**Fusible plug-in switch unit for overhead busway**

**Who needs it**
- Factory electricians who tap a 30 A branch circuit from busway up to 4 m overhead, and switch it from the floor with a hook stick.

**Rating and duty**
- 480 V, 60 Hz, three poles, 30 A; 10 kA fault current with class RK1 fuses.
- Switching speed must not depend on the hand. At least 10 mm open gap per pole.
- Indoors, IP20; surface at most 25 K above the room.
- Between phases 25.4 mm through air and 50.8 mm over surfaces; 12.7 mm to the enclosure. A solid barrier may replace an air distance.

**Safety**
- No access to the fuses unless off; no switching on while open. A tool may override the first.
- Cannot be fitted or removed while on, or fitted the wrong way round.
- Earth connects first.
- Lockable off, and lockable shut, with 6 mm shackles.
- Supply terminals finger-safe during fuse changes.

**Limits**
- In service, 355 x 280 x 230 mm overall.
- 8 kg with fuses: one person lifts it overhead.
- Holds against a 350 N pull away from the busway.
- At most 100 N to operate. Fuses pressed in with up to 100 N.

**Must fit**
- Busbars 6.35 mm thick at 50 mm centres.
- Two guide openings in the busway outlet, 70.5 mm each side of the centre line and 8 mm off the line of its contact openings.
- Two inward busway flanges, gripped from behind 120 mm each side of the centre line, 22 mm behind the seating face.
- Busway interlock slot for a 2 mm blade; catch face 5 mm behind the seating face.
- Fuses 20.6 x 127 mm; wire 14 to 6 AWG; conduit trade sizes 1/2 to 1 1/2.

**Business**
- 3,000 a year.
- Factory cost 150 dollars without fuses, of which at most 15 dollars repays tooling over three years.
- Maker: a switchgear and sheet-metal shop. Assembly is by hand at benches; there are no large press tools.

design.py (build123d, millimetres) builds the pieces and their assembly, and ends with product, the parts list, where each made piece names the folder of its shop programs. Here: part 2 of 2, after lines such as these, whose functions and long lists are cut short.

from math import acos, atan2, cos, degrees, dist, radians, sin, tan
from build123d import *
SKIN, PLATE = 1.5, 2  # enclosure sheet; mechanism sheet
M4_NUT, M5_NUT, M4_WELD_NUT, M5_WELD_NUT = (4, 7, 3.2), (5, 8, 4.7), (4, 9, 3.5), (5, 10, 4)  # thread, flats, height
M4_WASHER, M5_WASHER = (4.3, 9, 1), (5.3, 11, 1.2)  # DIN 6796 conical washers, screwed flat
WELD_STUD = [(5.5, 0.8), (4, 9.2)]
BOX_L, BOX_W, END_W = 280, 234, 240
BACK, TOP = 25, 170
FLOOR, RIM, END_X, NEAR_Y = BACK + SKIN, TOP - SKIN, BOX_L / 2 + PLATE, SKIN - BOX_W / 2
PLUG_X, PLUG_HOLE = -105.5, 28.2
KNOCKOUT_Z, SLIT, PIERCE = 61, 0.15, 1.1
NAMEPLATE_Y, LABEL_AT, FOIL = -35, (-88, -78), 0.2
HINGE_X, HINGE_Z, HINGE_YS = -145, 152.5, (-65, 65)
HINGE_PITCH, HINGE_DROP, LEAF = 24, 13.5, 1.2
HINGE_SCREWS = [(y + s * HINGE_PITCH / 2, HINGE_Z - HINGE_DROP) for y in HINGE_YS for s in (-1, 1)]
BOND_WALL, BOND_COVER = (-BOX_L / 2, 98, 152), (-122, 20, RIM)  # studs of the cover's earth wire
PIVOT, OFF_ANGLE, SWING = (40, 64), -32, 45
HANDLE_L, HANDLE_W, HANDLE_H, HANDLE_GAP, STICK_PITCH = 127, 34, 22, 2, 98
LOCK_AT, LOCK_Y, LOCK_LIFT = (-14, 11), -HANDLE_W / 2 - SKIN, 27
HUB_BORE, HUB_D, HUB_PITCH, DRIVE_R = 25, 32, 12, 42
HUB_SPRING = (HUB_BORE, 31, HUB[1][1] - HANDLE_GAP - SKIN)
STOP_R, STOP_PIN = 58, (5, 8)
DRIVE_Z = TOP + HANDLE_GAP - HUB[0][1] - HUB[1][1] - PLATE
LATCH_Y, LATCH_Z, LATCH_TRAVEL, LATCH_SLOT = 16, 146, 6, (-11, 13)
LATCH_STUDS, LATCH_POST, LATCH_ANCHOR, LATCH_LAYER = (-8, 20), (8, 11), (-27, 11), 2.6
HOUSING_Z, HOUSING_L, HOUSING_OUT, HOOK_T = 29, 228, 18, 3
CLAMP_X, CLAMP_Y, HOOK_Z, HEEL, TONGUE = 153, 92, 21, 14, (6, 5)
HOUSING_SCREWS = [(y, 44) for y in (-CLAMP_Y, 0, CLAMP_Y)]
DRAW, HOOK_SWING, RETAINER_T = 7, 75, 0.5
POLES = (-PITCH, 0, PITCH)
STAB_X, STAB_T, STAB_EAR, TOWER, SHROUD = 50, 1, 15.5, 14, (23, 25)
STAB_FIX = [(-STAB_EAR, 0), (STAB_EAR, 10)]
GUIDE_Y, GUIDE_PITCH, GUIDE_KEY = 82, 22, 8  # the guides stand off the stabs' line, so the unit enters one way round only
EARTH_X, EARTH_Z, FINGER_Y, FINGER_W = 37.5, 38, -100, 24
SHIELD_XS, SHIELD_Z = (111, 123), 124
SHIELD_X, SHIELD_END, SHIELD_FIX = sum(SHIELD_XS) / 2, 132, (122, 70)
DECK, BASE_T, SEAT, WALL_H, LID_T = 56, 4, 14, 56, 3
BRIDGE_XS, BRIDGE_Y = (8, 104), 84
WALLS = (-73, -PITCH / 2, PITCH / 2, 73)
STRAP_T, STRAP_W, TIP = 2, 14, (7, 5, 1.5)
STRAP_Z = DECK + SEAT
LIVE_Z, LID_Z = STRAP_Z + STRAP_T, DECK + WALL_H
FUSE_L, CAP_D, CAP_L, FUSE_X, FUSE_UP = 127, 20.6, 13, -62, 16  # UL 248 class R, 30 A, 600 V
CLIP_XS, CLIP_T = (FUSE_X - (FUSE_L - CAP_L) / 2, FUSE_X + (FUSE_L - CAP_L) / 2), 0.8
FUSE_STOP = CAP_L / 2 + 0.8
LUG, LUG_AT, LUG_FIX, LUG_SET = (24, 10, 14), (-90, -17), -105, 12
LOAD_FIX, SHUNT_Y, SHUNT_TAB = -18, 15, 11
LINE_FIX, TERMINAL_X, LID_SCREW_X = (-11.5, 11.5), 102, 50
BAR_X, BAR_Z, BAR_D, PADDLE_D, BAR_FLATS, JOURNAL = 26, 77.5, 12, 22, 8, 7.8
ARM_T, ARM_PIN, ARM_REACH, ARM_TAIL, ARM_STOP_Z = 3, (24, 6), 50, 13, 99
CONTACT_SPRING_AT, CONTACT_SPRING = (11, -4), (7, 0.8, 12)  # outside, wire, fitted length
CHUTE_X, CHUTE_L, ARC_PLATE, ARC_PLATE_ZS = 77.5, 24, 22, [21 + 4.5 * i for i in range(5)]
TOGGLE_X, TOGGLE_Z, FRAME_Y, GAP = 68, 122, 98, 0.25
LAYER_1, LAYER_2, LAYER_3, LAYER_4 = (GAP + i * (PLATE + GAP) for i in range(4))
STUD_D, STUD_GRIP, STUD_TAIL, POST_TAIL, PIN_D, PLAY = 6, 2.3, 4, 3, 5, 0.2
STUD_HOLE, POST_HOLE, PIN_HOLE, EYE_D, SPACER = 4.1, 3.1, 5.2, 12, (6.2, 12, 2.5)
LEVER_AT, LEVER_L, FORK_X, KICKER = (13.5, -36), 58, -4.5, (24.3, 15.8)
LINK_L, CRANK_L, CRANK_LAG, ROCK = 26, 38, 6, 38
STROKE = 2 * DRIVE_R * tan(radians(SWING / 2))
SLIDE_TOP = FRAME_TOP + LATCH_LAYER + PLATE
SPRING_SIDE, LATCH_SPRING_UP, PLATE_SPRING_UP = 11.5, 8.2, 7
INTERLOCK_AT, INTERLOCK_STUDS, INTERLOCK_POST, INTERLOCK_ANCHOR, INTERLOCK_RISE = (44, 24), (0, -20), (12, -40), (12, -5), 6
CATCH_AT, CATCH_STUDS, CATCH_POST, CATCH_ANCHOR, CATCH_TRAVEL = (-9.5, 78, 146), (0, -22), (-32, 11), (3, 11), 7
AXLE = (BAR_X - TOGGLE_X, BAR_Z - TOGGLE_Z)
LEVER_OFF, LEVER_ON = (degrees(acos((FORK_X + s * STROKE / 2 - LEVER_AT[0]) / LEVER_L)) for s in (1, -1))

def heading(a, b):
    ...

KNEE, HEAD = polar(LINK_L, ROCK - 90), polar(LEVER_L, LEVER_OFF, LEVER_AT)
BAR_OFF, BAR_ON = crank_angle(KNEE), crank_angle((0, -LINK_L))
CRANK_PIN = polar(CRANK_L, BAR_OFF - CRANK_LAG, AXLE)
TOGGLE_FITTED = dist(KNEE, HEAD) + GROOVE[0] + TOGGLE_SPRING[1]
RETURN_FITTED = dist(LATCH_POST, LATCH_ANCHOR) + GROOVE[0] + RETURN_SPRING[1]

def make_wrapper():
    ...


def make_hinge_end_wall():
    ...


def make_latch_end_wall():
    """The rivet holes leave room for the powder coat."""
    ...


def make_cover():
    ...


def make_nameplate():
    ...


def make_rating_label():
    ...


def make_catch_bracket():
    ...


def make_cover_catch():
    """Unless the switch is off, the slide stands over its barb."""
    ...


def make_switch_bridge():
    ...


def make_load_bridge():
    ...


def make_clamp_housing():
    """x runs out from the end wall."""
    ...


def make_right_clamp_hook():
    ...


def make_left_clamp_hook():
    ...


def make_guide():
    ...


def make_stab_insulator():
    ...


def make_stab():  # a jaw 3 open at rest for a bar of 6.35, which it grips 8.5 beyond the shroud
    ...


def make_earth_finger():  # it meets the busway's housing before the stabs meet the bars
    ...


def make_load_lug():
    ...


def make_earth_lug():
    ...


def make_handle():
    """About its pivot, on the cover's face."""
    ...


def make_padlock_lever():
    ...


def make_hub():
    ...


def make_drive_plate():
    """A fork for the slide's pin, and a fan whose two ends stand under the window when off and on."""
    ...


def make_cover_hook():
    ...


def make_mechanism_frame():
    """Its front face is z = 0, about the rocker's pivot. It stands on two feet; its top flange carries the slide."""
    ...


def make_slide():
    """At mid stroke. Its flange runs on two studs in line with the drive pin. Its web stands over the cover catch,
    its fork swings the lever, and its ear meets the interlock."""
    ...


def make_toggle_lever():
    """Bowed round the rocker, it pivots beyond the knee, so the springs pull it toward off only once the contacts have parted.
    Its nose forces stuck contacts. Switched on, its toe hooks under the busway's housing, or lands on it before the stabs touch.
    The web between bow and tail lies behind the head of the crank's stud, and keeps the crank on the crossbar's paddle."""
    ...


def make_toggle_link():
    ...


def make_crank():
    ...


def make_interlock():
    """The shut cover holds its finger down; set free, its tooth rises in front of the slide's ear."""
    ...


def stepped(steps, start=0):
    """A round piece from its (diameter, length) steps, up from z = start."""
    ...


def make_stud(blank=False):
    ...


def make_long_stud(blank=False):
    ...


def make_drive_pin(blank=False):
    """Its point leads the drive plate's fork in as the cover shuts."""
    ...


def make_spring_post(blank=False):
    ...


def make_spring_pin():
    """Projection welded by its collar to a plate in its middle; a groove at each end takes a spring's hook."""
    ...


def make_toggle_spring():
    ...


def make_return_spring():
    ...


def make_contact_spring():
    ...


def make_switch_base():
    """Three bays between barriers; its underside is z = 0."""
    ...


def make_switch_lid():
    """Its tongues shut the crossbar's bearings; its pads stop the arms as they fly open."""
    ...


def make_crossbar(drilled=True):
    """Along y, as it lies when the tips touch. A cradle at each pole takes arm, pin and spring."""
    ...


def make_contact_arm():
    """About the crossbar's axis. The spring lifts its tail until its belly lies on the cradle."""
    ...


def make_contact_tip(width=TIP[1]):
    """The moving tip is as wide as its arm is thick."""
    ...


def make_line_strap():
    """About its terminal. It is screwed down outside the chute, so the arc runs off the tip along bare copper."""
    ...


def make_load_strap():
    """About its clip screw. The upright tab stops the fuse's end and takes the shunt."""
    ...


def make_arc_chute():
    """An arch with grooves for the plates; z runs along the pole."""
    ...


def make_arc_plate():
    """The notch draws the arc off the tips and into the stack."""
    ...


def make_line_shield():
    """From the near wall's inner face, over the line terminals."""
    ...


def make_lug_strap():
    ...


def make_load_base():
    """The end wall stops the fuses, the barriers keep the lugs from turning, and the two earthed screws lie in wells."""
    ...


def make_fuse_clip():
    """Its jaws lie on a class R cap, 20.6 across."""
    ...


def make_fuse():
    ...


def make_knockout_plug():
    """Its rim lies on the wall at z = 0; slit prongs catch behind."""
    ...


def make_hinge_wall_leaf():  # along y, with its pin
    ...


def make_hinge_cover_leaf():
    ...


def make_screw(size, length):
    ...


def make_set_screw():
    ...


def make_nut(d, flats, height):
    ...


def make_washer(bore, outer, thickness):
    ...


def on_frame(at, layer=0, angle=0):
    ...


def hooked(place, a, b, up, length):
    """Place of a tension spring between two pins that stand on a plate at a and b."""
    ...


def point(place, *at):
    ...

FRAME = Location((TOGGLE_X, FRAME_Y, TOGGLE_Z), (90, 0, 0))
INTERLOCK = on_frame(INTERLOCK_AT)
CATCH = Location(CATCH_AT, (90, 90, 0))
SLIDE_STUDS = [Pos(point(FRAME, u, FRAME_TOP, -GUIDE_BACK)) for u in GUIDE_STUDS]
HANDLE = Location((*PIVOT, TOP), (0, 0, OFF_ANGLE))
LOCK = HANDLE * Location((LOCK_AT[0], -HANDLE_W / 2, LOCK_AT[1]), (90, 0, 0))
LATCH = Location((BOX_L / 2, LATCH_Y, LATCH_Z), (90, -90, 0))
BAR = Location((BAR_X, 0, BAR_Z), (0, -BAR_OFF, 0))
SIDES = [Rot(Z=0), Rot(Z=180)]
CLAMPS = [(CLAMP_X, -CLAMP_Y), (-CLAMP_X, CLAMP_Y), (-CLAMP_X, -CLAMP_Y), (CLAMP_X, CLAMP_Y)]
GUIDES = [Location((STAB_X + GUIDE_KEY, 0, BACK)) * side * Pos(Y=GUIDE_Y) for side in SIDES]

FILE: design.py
BONDS = [Location(BOND_WALL, (0, 90, 0)), Location(BOND_COVER, (180, 0, 0))]
STAB_Z = FLOOR + TOWER
TOGGLE_SPRINGS = [hooked(FRAME, KNEE, HEAD, LAYER_1 + PLATE / 2 + s * SPRING_SIDE, TOGGLE_FITTED) for s in (-1, 1)]
RETURN_SPRINGS = [hooked(LATCH, LATCH_ANCHOR, LATCH_POST, LATCH_SPRING_UP, RETURN_FITTED),
                  hooked(INTERLOCK, INTERLOCK_ANCHOR, INTERLOCK_POST, PLATE_SPRING_UP, RETURN_FITTED),
                  hooked(CATCH, CATCH_ANCHOR, CATCH_POST, PLATE_SPRING_UP, RETURN_FITTED)]
# Seats of the conical washers
STAB_SEATS = [Pos(STAB_X + STAB_EAR, y, STAB_Z + STAB_T) for y in POLES]
LINE_SEATS = [Pos(TERMINAL_X, y, LIVE_Z) for y in POLES]
CLIP_SEATS = [Pos(x, y, LIVE_Z + CLIP_T) for x in CLIP_XS for y in POLES]
LUG_SEATS = [Pos(LUG_AT[0], y + LUG_AT[1], LIVE_Z + LUG[2]) for y in POLES]
CLAMP_SEATS = [Pos(*at, HOUSING_Z + PLATE) for at in CLAMPS]
BOND_SEATS = [place * Pos(Z=WELD_STUD[0][1]) for place in BONDS]
EARTH_SEAT = Location((EARTH_X, -BOX_W / 2, EARTH_Z), (90, 0, 0))

if __name__ == "__main__":
    m4x8, m4x12, m4x25 = (make_screw("M4", n) for n in (8, 12, 25))
    m5x10, m5x12, m5x16, m5x25 = (make_screw("M5", n) for n in (10, 12, 16, 25))
    m4_washer, m5_washer, spacer = (make_washer(*w) for w in (M4_WASHER, M5_WASHER, SPACER))
    on_m4_washer, on_m5_washer = Pos(Z=M4_WASHER[2]), Pos(Z=M5_WASHER[2])
    m4_nut, m5_nut, m4_weld_nut, m5_weld_nut = (make_nut(*n) for n in (M4_NUT, M5_NUT, M4_WELD_NUT, M5_WELD_NUT))
    st9, st13, weld_stud = make_screw("ST3.5", 9.5), make_screw("ST3.5", 13), stepped(WELD_STUD)
    stud, post, tip, clip, arc_plate = make_stud(), make_spring_post(), make_contact_tip(), make_fuse_clip(), make_arc_plate()
    assembly = Compound(children=[
        Location((0, 0, BACK)) * make_wrapper(),  # Wrapper-1
        Location((-END_X, 0, BACK), (90, 90, 0)) * make_hinge_end_wall(),  # Hinge end wall-1
        Location((END_X, 0, BACK), (90, -90, 0)) * make_latch_end_wall(),  # Latch end wall-1
        *[Location((x, 0, DECK)) * make_switch_bridge() for x in BRIDGE_XS],  # Switch bridge
        Location((LUG_FIX, 0, DECK)) * make_load_bridge(),  # Load bridge-1
        Location((PLUG_X, -BOX_W / 2, KNOCKOUT_Z), (90, 0, 0)) * make_knockout_plug(),  # Knockout plug-1
        Location((0, 0, TOP)) * make_cover(),  # Cover-1
        Location((0, NAMEPLATE_Y, TOP)) * make_nameplate(),  # Nameplate-1
        Location((*LABEL_AT, TOP)) * make_rating_label(),  # Rating label-1
        CATCH * make_catch_bracket(),  # Catch bracket-1
        CATCH * Pos(Z=LAYER_1) * make_cover_catch(),  # Cover catch-1
        Location((PIVOT[0], PIVOT[1] - STOP_R, RIM), (180, 0, 0)) * stepped([STOP_PIN]),  # Stop pin-1
        *[Location((HINGE_X, y, HINGE_Z)) * make_hinge_wall_leaf() for y in HINGE_YS],  # Hinge wall leaf
        *[Location((HINGE_X, y, HINGE_Z)) * make_hinge_cover_leaf() for y in HINGE_YS],  # Hinge cover leaf
        *[Location((-END_X - LEAF, y, z), (0, -90, 0)) * m4x8 for y, z in HINGE_SCREWS],  # Hinge screw
        *[Location((-BOX_L / 2, y, z), (0, 90, 0)) * m4_weld_nut for y, z in HINGE_SCREWS],  # Hinge nut
        *[place * weld_stud for place in BONDS],  # Earth stud
        *[seat * m4_washer for seat in BOND_SEATS],  # Bond washer
        *[seat * on_m4_washer * m4_nut for seat in BOND_SEATS],  # Earth nut
        HANDLE * make_handle(),  # Handle-1
        HANDLE * make_washer(HUB_BORE, HUB_D, HANDLE_GAP),  # Thrust washer-1
        HANDLE * Pos(Z=DRIVE_Z + PLATE - TOP) * make_hub(),  # Hub-1
        HANDLE * Pos(Z=-SKIN - HUB_SPRING[2]) * make_washer(*HUB_SPRING),  # Hub wave washer-1
        Location((*PIVOT, DRIVE_Z)) * make_drive_plate(),  # Drive plate-1
        *[HANDLE * Location((s * HUB_PITCH / 2, 0, DRIVE_Z - TOP), (180, 0, 0)) * m5x16 for s in (-1, 1)],  # Hub screw, thread lock
        *[HANDLE * Location((s * HUB_PITCH / 2, 0, HANDLE_GAP + PLATE), 30) * m5_weld_nut for s in (-1, 1)],  # Handle nut
        LOCK * make_washer(6.4, 12, STUD_GRIP - SKIN),  # Wave washer-1
        LOCK * Pos(Z=STUD_GRIP - SKIN) * make_padlock_lever(),  # Padlock lever-1
        LOCK * stud,  # Stud-1
        *[LATCH * Pos(u, 0) * spacer for u in LATCH_STUDS],  # Spacer
        LATCH * Pos(Z=LATCH_LAYER) * make_cover_hook(),  # Cover hook-1
        *[LATCH * Pos(u, 0) * make_long_stud() for u in LATCH_STUDS],  # Long stud
        LATCH * Pos(*LATCH_ANCHOR) * post,  # Spring post-1
        LATCH * Pos(*LATCH_POST, LATCH_LAYER + PLATE) * post,  # Spring post-2
        *[side * Pos(END_X, 0, HOUSING_Z) * make_clamp_housing() for side in SIDES],  # Clamp housing
        *[side * Location((END_X + PLATE, y, z), (0, 90, 0)) * m4x8 for side in SIDES for y, z in HOUSING_SCREWS],  # Housing screw
        *[side * Location((BOX_L / 2, y, z), (0, -90, 0)) * m4_weld_nut for side in SIDES for y, z in HOUSING_SCREWS],  # Housing nut
        *[side * Location(CLAMPS[0]) * make_right_clamp_hook() for side in SIDES],  # Right clamp hook
        *[side * Location(CLAMPS[2]) * make_left_clamp_hook() for side in SIDES],  # Left clamp hook
        *[Location((*at, HOOK_Z - HOOK_T - M5_WELD_NUT[2])) * m5_weld_nut for at in CLAMPS],  # Hook nut
        *[seat * m5_washer for seat in CLAMP_SEATS],  # Clamp washer
        *[seat * on_m5_washer * m5x25 for seat in CLAMP_SEATS],  # Clamp screw
        *[Location((*at, HOUSING_Z - 2 * RETAINER_T)) * make_washer(5, 10, RETAINER_T) for at in CLAMPS],  # Screw retainer
        Location((STAB_X, 0, FLOOR)) * make_stab_insulator(),  # Stab insulator-1
        *[place * make_guide() for place in GUIDES],  # Guide
        *[place * Pos(s * GUIDE_PITCH / 2, 0) * weld_stud for place in GUIDES for s in (-1, 1)],  # Guide stud
        *[place * Pos(s * GUIDE_PITCH / 2, 0, SKIN + BASE_T) * m4_nut for place in GUIDES for s in (-1, 1)],  # Guide nut
        *[Location((STAB_X, y, STAB_Z)) * make_stab() for y in POLES],  # Stab
        *[Location((STAB_X + u, y + v, STAB_Z + STAB_T)) * st9 for y in POLES for u, v in STAB_FIX],  # Stab screw
        *[Location((STAB_X + STAB_EAR, y, STAB_Z - M5_NUT[2])) * m5_nut for y in POLES],  # Stab nut
        *[seat * m5_washer for seat in STAB_SEATS],  # Stab washer
        *[seat * on_m5_washer * m5x10 for seat in STAB_SEATS],  # Stab terminal screw
        Location((EARTH_X, NEAR_Y, EARTH_Z)) * make_earth_finger(),  # Earth finger-1
        Location((EARTH_X, NEAR_Y + STAB_T + LUG[1] / 2, EARTH_Z - LUG[2] / 2), 180) * make_earth_lug(),  # Earth lug-1
        EARTH_SEAT * m5_washer,  # Earth washer-1
        EARTH_SEAT * on_m5_washer * m5x12,  # Earth screw-1
        Location((0, 0, DECK)) * make_switch_base(),  # Switch base-1
        *[Location((x, s * BRIDGE_Y, DECK + BASE_T + PLATE * (s > 0))) * m4x12 for s in (-1, 1) for x in BRIDGE_XS],  # Switch screw
        *[Location((x, s * BRIDGE_Y, DECK - PLATE), (180, 0, 0)) * m4_weld_nut for x in BRIDGE_XS for s in (-1, 1)],  # Switch nut
        *[Location((TERMINAL_X, y, STRAP_Z)) * make_line_strap() for y in POLES],  # Line strap
        *[Location((BAR_X + ARM_REACH, y, LIVE_Z)) * tip for y in POLES],  # Fixed contact
        *[seat * m5_washer for seat in LINE_SEATS],  # Line washer
        *[seat * on_m5_washer * m5x10 for seat in LINE_SEATS],  # Line terminal screw
        *[Location((TERMINAL_X, y, STRAP_Z - M5_NUT[2])) * m5_nut for y in POLES],  # Line terminal nut
        *[Location((CLIP_XS[1], y, STRAP_Z)) * make_load_strap() for y in POLES],  # Load strap
        *[Location((TERMINAL_X, y + v, LIVE_Z)) * st9 for y in POLES for v in LINE_FIX],  # Strap screw
        *[Location((x, y, LIVE_Z)) * st9 for x in (LOAD_FIX, LUG_FIX) for y in POLES],  # Strap screw
        BAR * make_crossbar(),  # Crossbar-1
        *[BAR * Location((0, y, 0), (90, 0, 0)) * make_contact_arm() for y in POLES],  # Contact arm
        *[BAR * Pos(ARM_REACH, y, LIVE_Z + TIP[2] - BAR_Z) * make_contact_tip(ARM_T) for y in POLES],  # Moving contact
        *[BAR * Location((ARM_PIN[0], y + 6, ARM_PIN[1]), (90, 0, 0)) * make_washer(1.9, 3.1, 12) for y in POLES],  # Arm pin
        *[BAR * Pos(CONTACT_SPRING_AT[0], y, CONTACT_SPRING_AT[1]) * make_contact_spring() for y in POLES],  # Contact spring
        *[Location((CHUTE_X, y, DECK), (90, 90, 0)) * make_arc_chute() for y in POLES],  # Arc chute
        *[Location((CHUTE_X, y, DECK + z)) * arc_plate for y in POLES for z in ARC_PLATE_ZS],  # Arc plate
        Location((0, 0, LID_Z)) * make_switch_lid(),  # Switch lid-1
        *[Location((LID_SCREW_X, y, LID_Z + LID_T)) * st13 for y in WALLS[1:3]],  # Lid screw
        Location((SHIELD_X, NEAR_Y, LID_Z + LID_T)) * make_line_shield(),  # Line shield-1
        Location((*SHIELD_FIX, LID_Z + LID_T + PLATE)) * st13,  # Lid screw-3
        *[Location((x, -BOX_W / 2, SHIELD_Z), (90, 0, 0)) * m4x8 for x in SHIELD_XS],  # Shield screw
        *[Location((x, NEAR_Y + PLATE, SHIELD_Z), (-90, 0, 0)) * m4_nut for x in SHIELD_XS],  # Shield nut
        FRAME * make_mechanism_frame(),  # Mechanism frame-1
        on_frame((STROKE / 2, 0)) * make_slide(),  # Slide-1
        *[place * spacer for place in SLIDE_STUDS],  # Spacer
        *[place * make_long_stud() for place in SLIDE_STUDS],  # Long stud
        Location((PIVOT[0] + STROKE / 2, PIVOT[1] + DRIVE_R, TOGGLE_Z + SLIDE_TOP), (180, 0, 0)) * make_drive_pin(),  # Drive pin-1
        *[on_frame(at) * stud for at in ((0, 0), LEVER_AT)],  # Stud
        on_frame((0, 0), LAYER_1, ROCK - 90) * make_toggle_link(),  # Toggle link-1
        on_frame(LEVER_AT, LAYER_1, LEVER_OFF) * make_toggle_lever(),  # Toggle lever-1
        on_frame(CRANK_PIN, LAYER_3, heading(CRANK_PIN, KNEE)) * make_toggle_link(),  # Toggle link-2
        on_frame(AXLE, LAYER_4, BAR_OFF) * make_crank(),  # Crank-1
        on_frame(CRANK_PIN, LAYER_4) * Rot(X=180) * stud,  # Stud-4
        *[on_frame(at, LAYER_1 + PLATE / 2) * make_spring_pin() for at in (KNEE, HEAD)],  # Spring pin
        *[place * make_toggle_spring() for place in TOGGLE_SPRINGS],  # Toggle spring
        INTERLOCK * Pos(Z=LAYER_1) * make_interlock(),  # Interlock-1
        *[INTERLOCK * Pos(0, v) * stud for v in INTERLOCK_STUDS],  # Stud
        INTERLOCK * Pos(*INTERLOCK_ANCHOR) * post,  # Spring post-3
        INTERLOCK * Pos(*INTERLOCK_POST, LAYER_1 + PLATE) * post,  # Spring post-4
        *[CATCH * Pos(u, 0) * stud for u in CATCH_STUDS],  # Stud
        CATCH * Pos(*CATCH_ANCHOR) * post,  # Spring post-5
        CATCH * Pos(*CATCH_POST, LAYER_1 + PLATE) * post,  # Spring post-6
        *[place * make_return_spring() for place in RETURN_SPRINGS],  # Return spring
        Location((LUG_FIX, 0, DECK)) * make_load_base(),  # Load base-1
        *[Location((LUG_FIX, y, DECK + BASE_T)) * m4x12 for y in WALLS[1:3]],  # Load base screw
        *[Location((LUG_FIX, y, DECK - PLATE), (180, 0, 0)) * m4_weld_nut for y in WALLS[1:3]],  # Load base nut
        *[Location((LUG_FIX, y, STRAP_Z)) * make_lug_strap() for y in POLES],  # Lug strap
        *[Location((LUG_AT[0], y + LUG_AT[1], LIVE_Z)) * make_load_lug() for y in POLES],  # Load lug
        *[seat * m4_washer for seat in LUG_SEATS],  # Lug washer
        *[seat * on_m4_washer * m4x25 for seat in LUG_SEATS],  # Lug screw
        *[Location((LUG_AT[0], y + LUG_AT[1], STRAP_Z - M4_NUT[2])) * m4_nut for y in POLES],  # Lug nut
        *[Location((LUG_AT[0] + LUG_SET, y + LUG_AT[1], LIVE_Z + LUG[2] + 2)) * make_set_screw() for y in POLES],  # Wire screw
        Location((EARTH_X - LUG_SET, NEAR_Y + STAB_T + LUG[1] / 2, EARTH_Z + LUG[2] / 2 + 2)) * make_set_screw(),  # Wire screw-4
        *[Location((x, y, LIVE_Z)) * clip for x in CLIP_XS for y in POLES],  # Fuse clip
        *[seat * m4_washer for seat in CLIP_SEATS],  # Clip washer
        *[seat * on_m4_washer * m4x8 for seat in CLIP_SEATS],  # Clip screw
        *[Location((x, y, STRAP_Z - M4_NUT[2])) * m4_nut for x in CLIP_XS for y in POLES],  # Clip nut
        *[Location((FUSE_X, y, LIVE_Z + FUSE_UP), (0, 90, 0)) * make_fuse() for y in POLES],  # Fuse
    ])

    def copies(name, last, first=1):
        return [f"{name}-{i}" for i in range(first, last + 1)]

    def made(material, finish, *names, **more):
        return {n: {"folder": n.lower().replace(" ", "_"), "material": material, "finish": finish, **more} for n in names}

    def bought(part, *names, **more):
        return {n: {"bought": part, **more} for n in names}

    def weld_part(part, male, d, pitch, start, end, *names):  # bought bare, and coated with the piece that it is welded to
        thread = {"male": male, "d": d, "pitch": pitch, "from": [0, 0, start], "to": [0, 0, end]}
        return bought(part, *names, finish="steel", material="cold-heading steel C10C", threads=[thread])

    def hinge(body, on, at, axis, limits, **more):
        return {"name": body, "type": "hinge", "on": on, "moves": body, "at": at, "axis": axis, "range": limits, **more}

    def slide(*same, **more):
        return hinge(*same, type="slide", **more)

    def spring(copy, place, length, first, second):
        return {"copy": copy, "from": [first, place.position], "to": [second, point(place, 0, 0, length)]}

    def put(names, way=(0, 0, 1), travel=160, **more):
        return {"put": [names] if isinstance(names, str) else names, "from": way, "travel": travel, **more}

    def group(name, first, *steps):
        return {"group": name, "steps": [{"put": [first]}, *steps]}

    def studded(copy, *steps):
        return group(copy.lower(), copy, put(*WELDED_ON[copy]), *steps)

    def lead(name, net, wire, after, way, amps=30, **ends):
        first, second = ends
        return {"name": name, "after": after, "ends": ends, "runs": [[first, *way, second]], "wires": [[net, f"{first}.1", f"{second}.1", wire, amps]]}

    LEFT, RIGHT, FRONT, REAR, BELOW = (-1, 0, 0), (1, 0, 0), (0, -1, 0), (0, 1, 0), (0, 0, -1)
    WEB_OUT = point(LOCK, 0, 0, 1) - LOCK.position
    PHASES = list(zip((1, 2, 3), POLES, ("brown", "orange", "yellow")))
    HOOKS = copies("Right clamp hook", 2) + copies("Left clamp hook", 2)
    STACK = len(ARC_PLATE_ZS)
    HUB_SCREWS = copies("Hub screw, thread lock", 2)
    FRAME_PINS = [*copies("Stud", 3, 2), *copies("Stud", 6, 5), "Spring post-3"]
    CATCH_PINS = [*copies("Stud", 8, 7), "Spring post-5"]
    WELDED_ON = {  # weld nuts, studs and pins, and the side they come from
        "Hinge end wall-1": ([*copies("Hinge nut", 4), *copies("Housing nut", 6, 4), "Earth stud-1"], RIGHT),
        "Latch end wall-1": (copies("Housing nut", 3), LEFT),
        "Cover-1": (["Earth stud-2", "Stop pin-1"], BELOW),
        "Toggle link-1": (["Spring pin-1"], FRONT),
        "Toggle lever-1": (["Spring pin-2"], FRONT),
        "Handle-1": (copies("Handle nut", 2), -WEB_OUT),
        "Load bridge-1": (copies("Load base nut", 2), BELOW),
        **{f"Switch bridge-{n}": (copies("Switch nut", 2 * n, 2 * n - 1), BELOW) for n in (1, 2)},
        **{f"Guide-{n}": (copies("Guide stud", 2 * n, 2 * n - 1), (0, 0, 1)) for n in (1, 2)},
        **{hook: ([f"Hook nut-{n}"], BELOW) for n, hook in enumerate(HOOKS, 1)},
    }

    product = {
        "name": "Fusible busway plug-in unit, 30 A, 480 V, three poles",
        "yearly": 3000,
        "part_of": "plug-in busway",
        "spec": {
            "volts": 480, "amps": 30, "hz": 60, "ka": 10, "watts_lost": 18, "ip": 20, "grams": 6340, "size": [320, 250, 192],
            "mates": [*[[stab, "busway bar 6.35"] for stab in copies("Stab", 3)], *[[hook, "busway flange"] for hook in HOOKS],
                      ["Fuse clip-1", "class R 30 A 600 V"], ["Toggle lever-1", "busway interlock slot"], ["Wrapper-1", "conduit 1/2 to 1 1/2"]],
            "swap": {"pull": [0, 0, 1], "grip": "Wrapper-1", "release": "clamp screws, then swing the hooks in", "live": False, "tools": True},
            "work": [{"drive": "handle", "by": "hand", "out": "toggle", "travel": 37},
                     {"drive": "rocker", "by": "spring", "out": "crossbar", "travel": 24}],
            "loads": [{"joint": "handle", "newtons": 100},
                      {"on": HOOKS[0], "newtons": 100, "way": BELOW, "at": (CLAMP_X - 12.5, -CLAMP_Y - 28, HOOK_T)}],
        },
        "pieces": {
            **made("steel DC01", "#80878b paint", "Wrapper", "Hinge end wall", "Latch end wall", "Switch bridge", "Load bridge", "Cover", "Catch bracket"),
            **made("steel DC01", "zinc steel", "Handle", "Padlock lever", "Cover hook", "Cover catch", "Guide", "Interlock", "Arc plate"),
            **made("structural steel S355", "zinc steel", "Clamp housing", "Right clamp hook", "Left clamp hook",
                   "Mechanism frame", "Slide", "Toggle lever", "Toggle link", "Crank"),
            **made("steel DC01", "black paint", "Drive plate"),
            **made("polyester film", "#b4b4b6 plastic", "Nameplate"),
            **made("polyester film", "#c2ae82 plastic", "Rating label"),
            **made("free-cutting steel 11SMnPb30", "zinc steel", "Hub"),
            **made("cold-heading steel C10C", "zinc steel", "Spring pin"),
            **made("cold-heading steel C10C", "zinc steel", "Stud", "Long stud", "Drive pin", "Spring post", set=True),
            **made("spring steel", "steel", "Toggle spring", "Return spring", "Contact spring"),
            **made("BMC", "#3a2a24 plastic", "Stab insulator", "Switch base", "Switch lid", "Load base"),
            **made("BMC", "#a33a2a plastic", "Crossbar", "Arc chute"),
            **made("PC V0", "clear", "Line shield"),
            **made("beryllium copper", "silver", "Stab"),  # all beryllium copper is mill-hardened spring strip
            **made("beryllium copper", "tin", "Earth finger"),
            **made("beryllium copper", "tin", "Fuse clip", flexible=True),
            **made("copper ETP", "silver", "Line strap", "Load strap", "Contact arm"),
            **made("copper ETP", "tin", "Lug strap"),
            **made("silver contact AgSnO2", "silver", "Fixed contact", folder="contact_tip"),
            **made("silver contact AgSnO2", "silver", "Moving contact"),
            **made("aluminium 6061-T6", "tin", "Load lug", "Earth lug"),
            **bought("class RK1 current-limiting cartridge fuse 30 A 600 V, 20.6 x 127", "Fuse", finish="brass", material="brass C260", grams=65),  # brass caps on a sand-filled fibre tube
            **bought("snap-in knockout plug, trade size 3/4", "Knockout plug", finish="zinc steel", material="spring steel", flexible=True),
            **bought("steel butt hinge 40 x 34 x 1.2", "Hinge wall leaf", "Hinge cover leaf", finish="#80878b paint", material="steel DC01"),
            **bought("nylon washer 25 x 32 x 2", "Thrust washer", finish="black plastic", material="PA6"),
            **bought("nylon spacer 6.2 x 12 x 2.5", "Spacer", finish="white plastic", material="PA6"),
            **bought("captive-screw retaining clip 5 x 10 x 0.5", "Screw retainer", finish="zinc steel", material="spring steel", flexible=True),
            **bought("conical spring washer M4, DIN 6796", "Clip washer", "Lug washer", "Bond washer", finish="zinc steel", material="spring steel"),
            **bought("conical spring washer M5, DIN 6796", "Stab washer", "Line washer", "Earth washer", "Clamp washer", finish="zinc steel", material="spring steel"),
            **bought("wave spring washer M6, DIN 137 B, 1.6 high, pressed to 0.8", "Wave washer", finish="zinc steel", material="spring steel"),
            # It keeps the handle where it is left, and earths it through a bare ring on the cover.
            **bought("wave spring washer 25 x 31 x 0.4, 3 high, 35 N at 1.2", "Hub wave washer", finish="zinc steel", material="spring steel"),
            **bought("weld pin 5 x 8, ISO 13918", "Stop pin", finish="steel", material="cold-heading steel C10C"),
            **bought("ISO7045 M4x8", "Hinge screw", "Housing screw", "Shield screw", "Clip screw"),
            **bought("ISO7045 M4x12", "Switch screw", "Load base screw"),
            **bought("ISO7045 M4x25", "Lug screw"),
            **bought("ISO7045 M5x10", "Stab terminal screw", "Line terminal screw"),
            **bought("ISO7045 M5x12", "Earth screw"),
            **bought("ISO7045 M5x16", "Hub screw, thread lock"),
            **bought("ISO7045 M5x25", "Clamp screw"),
            **bought("TAPPING 3.5x9.5", "Stab screw", "Strap screw"),
            **bought("TAPPING 3.5x13", "Lid screw"),
            **bought("ISO4026 M6x10", "Wire screw"),
            **bought("ISO4032 M5", "Stab nut", "Line terminal nut"),
            **bought("ISO4032 M4", "Shield nut", "Clip nut", "Lug nut", "Guide nut", "Earth nut"),
            **weld_part("hexagon weld nut M4, DIN 929", False, 4, 0.7, 0, M4_WELD_NUT[2], "Hinge nut", "Housing nut", "Switch nut", "Load base nut"),
            **weld_part("hexagon weld nut M5, DIN 929", False, 5, 0.8, 0, M5_WELD_NUT[2], "Hook nut", "Handle nut"),
            **weld_part("weld stud M4 x 10, ISO 13918", True, 4, 0.7, WELD_STUD[0][1], 10, "Guide stud", "Earth stud"),
            **bought("coiled spring pin 3 x 12, ISO 8750", "Arm pin", finish="steel", material="stainless spring steel 301"),
        },
        "bodies": {
            "box": ["Wrapper-1"],
            "cover": ["Cover-1", "Nameplate-1", "Rating label-1", *copies("Hinge cover leaf", 2), "Earth stud-2", "Bond washer-2", "Earth nut-2",
                      "Stop pin-1", "Hub wave washer-1", "Catch bracket-1", *CATCH_PINS, "Return spring-3"],
            "catch": ["Cover catch-1", "Spring post-6"],
            "handle": ["Handle-1", "Hub-1", "Thrust washer-1", "Drive plate-1", "Wave washer-1", "Stud-1", *HUB_SCREWS, *copies("Handle nut", 2)],
            "padlock lever": ["Padlock lever-1"],
            "latch": ["Cover hook-1", "Spring post-2"],
            "slide": ["Slide-1", "Drive pin-1"],
            "toggle": ["Toggle lever-1", "Spring pin-2"],
            "rocker": ["Toggle link-1", "Spring pin-1"],
            "link": ["Toggle link-2"],
            "crossbar": ["Crossbar-1", "Crank-1", "Stud-4", *copies("Arm pin", 3), *copies("Contact spring", 3)],
            "interlock": ["Interlock-1", "Spring post-4"],
            **{f"arm {n}": [f"Contact arm-{n}", f"Moving contact-{n}"] for n, *_ in PHASES},
            **{f"hook {n}": [hook, f"Hook nut-{n}"] for n, hook in enumerate(HOOKS, 1)},
            **{f"clamp {n}": [f"Clamp screw-{n}", f"Screw retainer-{n}"] for n in range(1, 5)},
        },
        "joins": [
            *[["Wrapper-1", wall, "weld"] for wall in ("Hinge end wall-1", "Latch end wall-1")],  # MIG stitches
            *[["Wrapper-1", foot, "weld"] for foot in ("Load bridge-1", *copies("Switch bridge", 2))],  # spot welds
            *[["Cover-1", foot, "weld"] for foot in ("Catch bracket-1", *copies("Hinge cover leaf", 2))],  # spot welds
            *[[part, sheet, "weld"] for sheet, (parts, _) in WELDED_ON.items() for part in parts],  # projection and stud welds
            ["Nameplate-1", "Cover-1", "glue"], ["Rating label-1", "Cover-1", "glue"],
            ["Knockout plug-1", "Wrapper-1", "snap"],
            *[[f"Screw retainer-{n}", f"Clamp screw-{n}", "clamp"] for n in range(1, 5)],
            ["Stud-1", "Handle-1", "stake"], ["Stud-4", "Crank-1", "stake"], ["Drive pin-1", "Slide-1", "stake"],
            ["Spring post-2", "Cover hook-1", "stake"], ["Spring post-4", "Interlock-1", "stake"], ["Spring post-6", "Cover catch-1", "stake"],
            *[[pin, "Latch end wall-1", "stake"] for pin in (*copies("Long stud", 2), "Spring post-1")],
            *[[pin, "Mechanism frame-1", "stake"] for pin in (*FRAME_PINS, *copies("Long stud", 4, 3))],
            *[[pin, "Catch bracket-1", "stake"] for pin in CATCH_PINS],
            *[[f"Arm pin-{n}", "Crossbar-1", "press"] for n, *_ in PHASES],
            *[[f"Fixed contact-{n}", f"Line strap-{n}", "solder"] for n, *_ in PHASES],  # all tips are silver brazed by induction
            *[[f"Moving contact-{n}", f"Contact arm-{n}", "solder"] for n, *_ in PHASES],
            *[[f"Fuse-{n}", f"Fuse clip-{n + end}", "snap"] for n, *_ in PHASES for end in (0, 3)],
        ],
        "joints": [
            slide("latch", "box", LATCH.position, FRONT, [0, LATCH_TRAVEL]),
            # The cover opens only with the handle off; wide open it lies on the hinge screws' heads.
            hinge("cover", "box", (HINGE_X, 0, HINGE_Z), FRONT, [0, 173], after={"latch": LATCH_TRAVEL}, holds_by="hand"),
            hinge("handle", "cover", HANDLE.position, (0, 0, 1), [0, SWING], holds_by=["Hub wave washer-1", "Hub-1"]),
            slide("catch", "cover", CATCH.position, FRONT, [0, CATCH_TRAVEL]),
            hinge("padlock lever", "handle", LOCK.position, -WEB_OUT, [-5, LOCK_LIFT], holds_by=["Stud-1", "Padlock lever-1"]),  # pressed together by the wave washer
            slide("slide", "box", SLIDE_STUDS[0].position, LEFT, [0, STROKE]),
            hinge("toggle", "box", point(FRAME, *LEVER_AT), FRONT, [0, LEVER_ON - LEVER_OFF]),
            # Quick make and break: the toggle springs throw the rocker on at about 33 degrees of the handle, and off at about 18.
            hinge("rocker", "box", FRAME.position, REAR, [0, ROCK], after={"handle": SWING}),
            hinge("link", "rocker", point(FRAME, *KNEE), FRONT, [0, 84]),
            hinge("crossbar", "box", BAR.position, REAR, [0, BAR_OFF - BAR_ON + 0.7]),
            *[hinge(f"arm {n}", "crossbar", point(BAR, ARM_PIN[0], y, ARM_PIN[1]), FRONT, [0, 14]) for n, y, _ in PHASES],
            slide("interlock", "box", INTERLOCK.position, (0, 0, 1), [0, INTERLOCK_RISE]),
            *[hinge(f"hook {n}", "box", (*at, BACK), (0, 0, 1), {"slide": [-DRAW, 0], "turn": [-HOOK_SWING, 0] if n < 3 else [0, HOOK_SWING]},
                    type="turn-slide", after={f"clamp {n}": DRAW / 0.8 * 360}, lifted=True, comes_out=True) for n, at in enumerate(CLAMPS, 1)],
            *[hinge(f"clamp {n}", "box", (*at, HOUSING_Z), (0, 0, 1), [0, DRAW / 0.8 * 360], lifted=True) for n, at in enumerate(CLAMPS, 1)],
        ],
        "stops": [
            {"joint": "cover", "at": 0, "between": ["Cover-1", "Wrapper-1"]},
            *[{"joint": "latch", "at": at, "between": ["Cover hook-1", "Long stud-2"]} for at in (0, LATCH_TRAVEL)],
            *[{"joint": "slide", "at": at, "between": ["Slide-1", "Long stud-3"]} for at in (0, STROKE)],
            *[{"joint": "rocker", "at": at, "between": ["Spring pin-1", "Mechanism frame-1"]} for at in (0, ROCK)],
            *[{"joint": "catch", "at": at, "between": ["Cover catch-1", "Stud-7"]} for at in (0, CATCH_TRAVEL)],
            {"joint": "interlock", "at": INTERLOCK_RISE, "between": ["Interlock-1", "Stud-5"]},
            {"joint": "padlock lever", "at": LOCK_LIFT, "between": ["Padlock lever-1", "Cover-1"]},
            *[{"joint": f"hook {n}.slide", "at": 0, "between": [hook, f"Clamp housing-{1 if CLAMPS[n - 1][0] > 0 else 2}"]} for n, hook in enumerate(HOOKS, 1)],
        ],
        "loops": [
            {"between": ["slide", "toggle"], "type": "slot", "at": point(FRAME, *HEAD), "axis": FRONT, "along": (0, 0, 1)},
            {"between": ["link", "crossbar"], "at": point(FRAME, *CRANK_PIN), "axis": FRONT},
        ],
        "couples": [
            # A fork on a pin: the slide follows the tangent of the handle's angle, within 0.35 of this ratio
            {"follows": "slide", "drive": "handle", "ratio": STROKE / SWING, "between": ["Drive pin-1", "Drive plate-1"]},
            *[{"follows": f"hook {n}.slide", "drive": f"clamp {n}", "ratio": -0.8 / 360, "between": [f"Hook nut-{n}", f"Clamp screw-{n}"]} for n in range(1, 5)],
        ],
        "followers": [
            *[{"joint": f"arm {n}", "between": [f"Moving contact-{n}", f"Fixed contact-{n}"], "toward": -1} for n, *_ in PHASES],
            {"joint": "interlock", "between": ["Interlock-1", "Cover-1"], "toward": 1},
        ],
        "springs": [
            *[spring(f"Toggle spring-{n}", place, TOGGLE_FITTED, "rocker", "toggle") for n, place in enumerate(TOGGLE_SPRINGS, 1)],
            spring("Return spring-1", RETURN_SPRINGS[0], RETURN_FITTED, "box", "latch"),
            spring("Return spring-2", RETURN_SPRINGS[1], RETURN_FITTED, "box", "interlock"),
            spring("Return spring-3", RETURN_SPRINGS[2], RETURN_FITTED, "cover", "catch"),
            *[spring(f"Contact spring-{n}", BAR * Pos(CONTACT_SPRING_AT[0], y, CONTACT_SPRING_AT[1]), CONTACT_SPRING[2], "crossbar", f"arm {n}") for n, y, _ in PHASES],
        ],
        "harnesses": [
            *[lead(f"Line lead {n}", f"L{n}", f"AWG8 600 V {colour}", "Stab terminal screw-1", [90, (110, y, 45), (128, y, 58)],
                   stab={"on": f"Stab-{n}", "by": "ring M5", "at": (STAB_X + STAB_EAR, y, STAB_Z + STAB_T), "out": RIGHT, "row": (0, 0, 1)},
                   switch={"on": f"Line strap-{n}", "by": "ring M5", "at": (TERMINAL_X, y, LIVE_Z), "out": RIGHT, "row": (0, 0, 1), "after": "Switch screw-1"})
              for n, y, colour in PHASES],
            # The shunts are welded to arms and straps on the bench, and go in with them
            *[lead(f"Shunt {n}", f"T{n}", f"6 mm2 silicone flex {colour}", "@crossbar", [51, (17, y + SHUNT_Y / 2, 103)],
                   arm={"on": f"Contact arm-{n}", "by": "weld", "at": point(BAR, 17, y, ARM_TAIL), "out": point(BAR, -0.7, 0.3, 0.7) - BAR.position},
                   strap={"on": f"Load strap-{n}", "by": "weld", "at": (CLIP_XS[1] + FUSE_STOP + STRAP_T / 2, y + SHUNT_Y, STRAP_Z + SHUNT_TAB + 4.5), "out": (0.4, -0.15, 0.9)})
              for n, y, colour in PHASES],
            lead("Cover bond", "PE", "6 mm2 silicone flex green-yellow", "Earth nut-1", [140, (-95, 60, 135)], amps=0,
                 box={"on": "Earth stud-1", "by": "ring M4", "at": point(BONDS[0], 0, 0, WELD_STUD[0][1]), "out": FRONT, "row": RIGHT},
                 cover={"on": "Earth stud-2", "by": "ring M4", "at": point(BONDS[1], 0, 0, WELD_STUD[0][1]), "out": REAR, "row": BELOW}),
        ],
        "order": [
            {"put": ["Wrapper-1"]},
            *[studded(copy) for copy in WELDED_ON if copy not in ("Cover-1", "Handle-1")],
            put("@load bridge-1"), put("@switch bridge-1"), put("@switch bridge-2"), put("@hinge end wall-1", LEFT), put("@latch end wall-1", RIGHT),
            group("cover hook", "Cover hook-1", put("Spring post-2", LEFT)),
            put(copies("Spacer", 2), LEFT), put("@cover hook", LEFT), put([*copies("Long stud", 2), "Spring post-1"], LEFT), put("Return spring-1", LEFT),
            put("Earth finger-1", travel=180), put("Earth lug-1"), put(["Earth washer-1", "Knockout plug-1"], FRONT), put("Earth screw-1", FRONT), put("Wire screw-4"),
            put("Stab insulator-1"), put("@guide-1", BELOW), put("@guide-2", BELOW), put(copies("Guide nut", 4) + copies("Stab nut", 3)),
            put(copies("Stab", 3), travel=180), put(copies("Stab screw", 6) + copies("Stab washer", 3)), put(copies("Stab terminal screw", 3)),
            group("crank", "Crank-1", put("Toggle link-2", REAR), put("Stud-4", REAR)),
            group("slide", "Slide-1", put("Drive pin-1")),
            group("interlock", "Interlock-1", put("Spring post-4", FRONT)),
            group("mechanism", "Mechanism frame-1", put("@interlock", FRONT), put("@toggle link-1", FRONT), put("@toggle lever-1", FRONT), put(FRAME_PINS, FRONT),
                  put(copies("Spacer", 4, 3)), put("@slide"), put(copies("Long stud", 4, 3)), put("@crank", FRONT),
                  put("Toggle spring-1", REAR), put(["Toggle spring-2", "Return spring-2"], FRONT)),
            *[group(f"line strap {n}", f"Line strap-{n}", put(f"Fixed contact-{n}")) for n, *_ in PHASES],
            *[group(f"arm {n}", f"Contact arm-{n}", put(f"Moving contact-{n}", BELOW)) for n, *_ in PHASES],
            *[group(f"chute {n}", f"Arc chute-{n}", put(copies("Arc plate", n * STACK, (n - 1) * STACK + 1), LEFT)) for n, *_ in PHASES],
            group("crossbar", "Crossbar-1", put(copies("Contact spring", 3), point(BAR, 0, 0, 1) - BAR.position),
                  *[put(f"@arm {n}", point(BAR, 0, 0, 1) - BAR.position) for n, *_ in PHASES], put(copies("Arm pin", 3), FRONT, 15), put("@mechanism", REAR)),
            group("switch", "Switch base-1", put(copies("Line terminal nut", 3) + copies("Clip nut", 6, 4)),
                  *[put(f"@line strap {n}") for n, *_ in PHASES], put(copies("Load strap", 3)),
                  put(copies("Strap screw", 9)), put("@crossbar"), *[put(f"@chute {n}") for n, *_ in PHASES],
                  put(copies("Fuse clip", 6, 4)), put(copies("Clip washer", 6, 4)), put(copies("Clip screw", 6, 4)), put("Switch lid-1"), put(copies("Lid screw", 2))),
            {"put": ["@switch"], "path": [(0, 0, 30), (-10, 0, 0), (0, 0, 150)]}, put(copies("Switch screw", 4)), put(copies("Line washer", 3)), put(copies("Line terminal screw", 3)),
            {"put": ["Line shield-1"], "path": [(-10, 0, 0), (0, 0, 70)]}, put(copies("Shield screw", 2), FRONT), put(copies("Shield nut", 2), REAR, 10), put("Lid screw-3"),
            group("load base", "Load base-1", put(copies("Lug nut", 3) + copies("Clip nut", 3)), put(copies("Lug strap", 3)),
                  put(copies("Strap screw", 12, 10) + copies("Load lug", 3) + copies("Fuse clip", 3)), put(copies("Lug washer", 3) + copies("Clip washer", 3)),
                  put(copies("Lug screw", 3) + copies("Wire screw", 3) + copies("Clip screw", 3))),
            put("@load base"), put(copies("Load base screw", 2)), put(copies("Fuse", 3)),
            studded("Handle-1", put("Wave washer-1", WEB_OUT), put("Padlock lever-1", WEB_OUT), put("Stud-1", WEB_OUT)),
            put("Bond washer-1", RIGHT, 15), put("Earth nut-1", RIGHT, 15),
            group("cover catch", "Cover catch-1", put("Spring post-6", RIGHT)),
            studded("Cover-1", put("Catch bracket-1", BELOW), put(copies("Hinge cover leaf", 2) + copies("Hinge wall leaf", 2), BELOW),
                    put("@cover catch", RIGHT, 20), put(CATCH_PINS, RIGHT, 20), put("Return spring-3", RIGHT, 20),
                    put(["Nameplate-1", "Rating label-1", "Thrust washer-1"]), put(["Hub wave washer-1", "Bond washer-2"], BELOW), put("Hub-1", BELOW),
                    put("@handle-1"), {"put": ["Drive plate-1"], "path": [(0, 0, -1), (20, 0, 0), (0, 0, -60)]},
                    put([*HUB_SCREWS, "Earth nut-2"], BELOW)),
            put("@cover-1", aside={copy: (0, -4, 0) for copy in ("Cover hook-1", "Spring post-2")}), put(copies("Hinge screw", 4), LEFT),
            put("Clamp housing-1", RIGHT), put("Clamp housing-2", LEFT), put(copies("Housing screw", 3), RIGHT), put(copies("Housing screw", 6, 4), LEFT),
            put(copies("Clamp washer", 4)), put(copies("Clamp screw", 4)), put(copies("Screw retainer", 4), BELOW),
            *[put(f"@{hook.lower()}", BELOW) for hook in HOOKS],
        ],
        "show": [
            {"move": {"handle": 33}, "seconds": 0.8}, {"move": {"handle": SWING, "rocker": ROCK}, "seconds": 0.3},
            {"move": {"handle": 23}, "seconds": 0.8}, {"move": {"handle": 16, "rocker": 0}, "seconds": 0.2}, {"move": {"handle": 0}, "seconds": 0.2},
            {"move": {"padlock lever": LOCK_LIFT}, "seconds": 0.5}, {"move": {"padlock lever": 0}, "seconds": 0.4},
            {"move": {"latch": LATCH_TRAVEL}, "seconds": 0.4}, {"move": {"cover": 110}, "seconds": 2}, {"move": {"latch": 0}, "seconds": 0.8},
        ],
    }
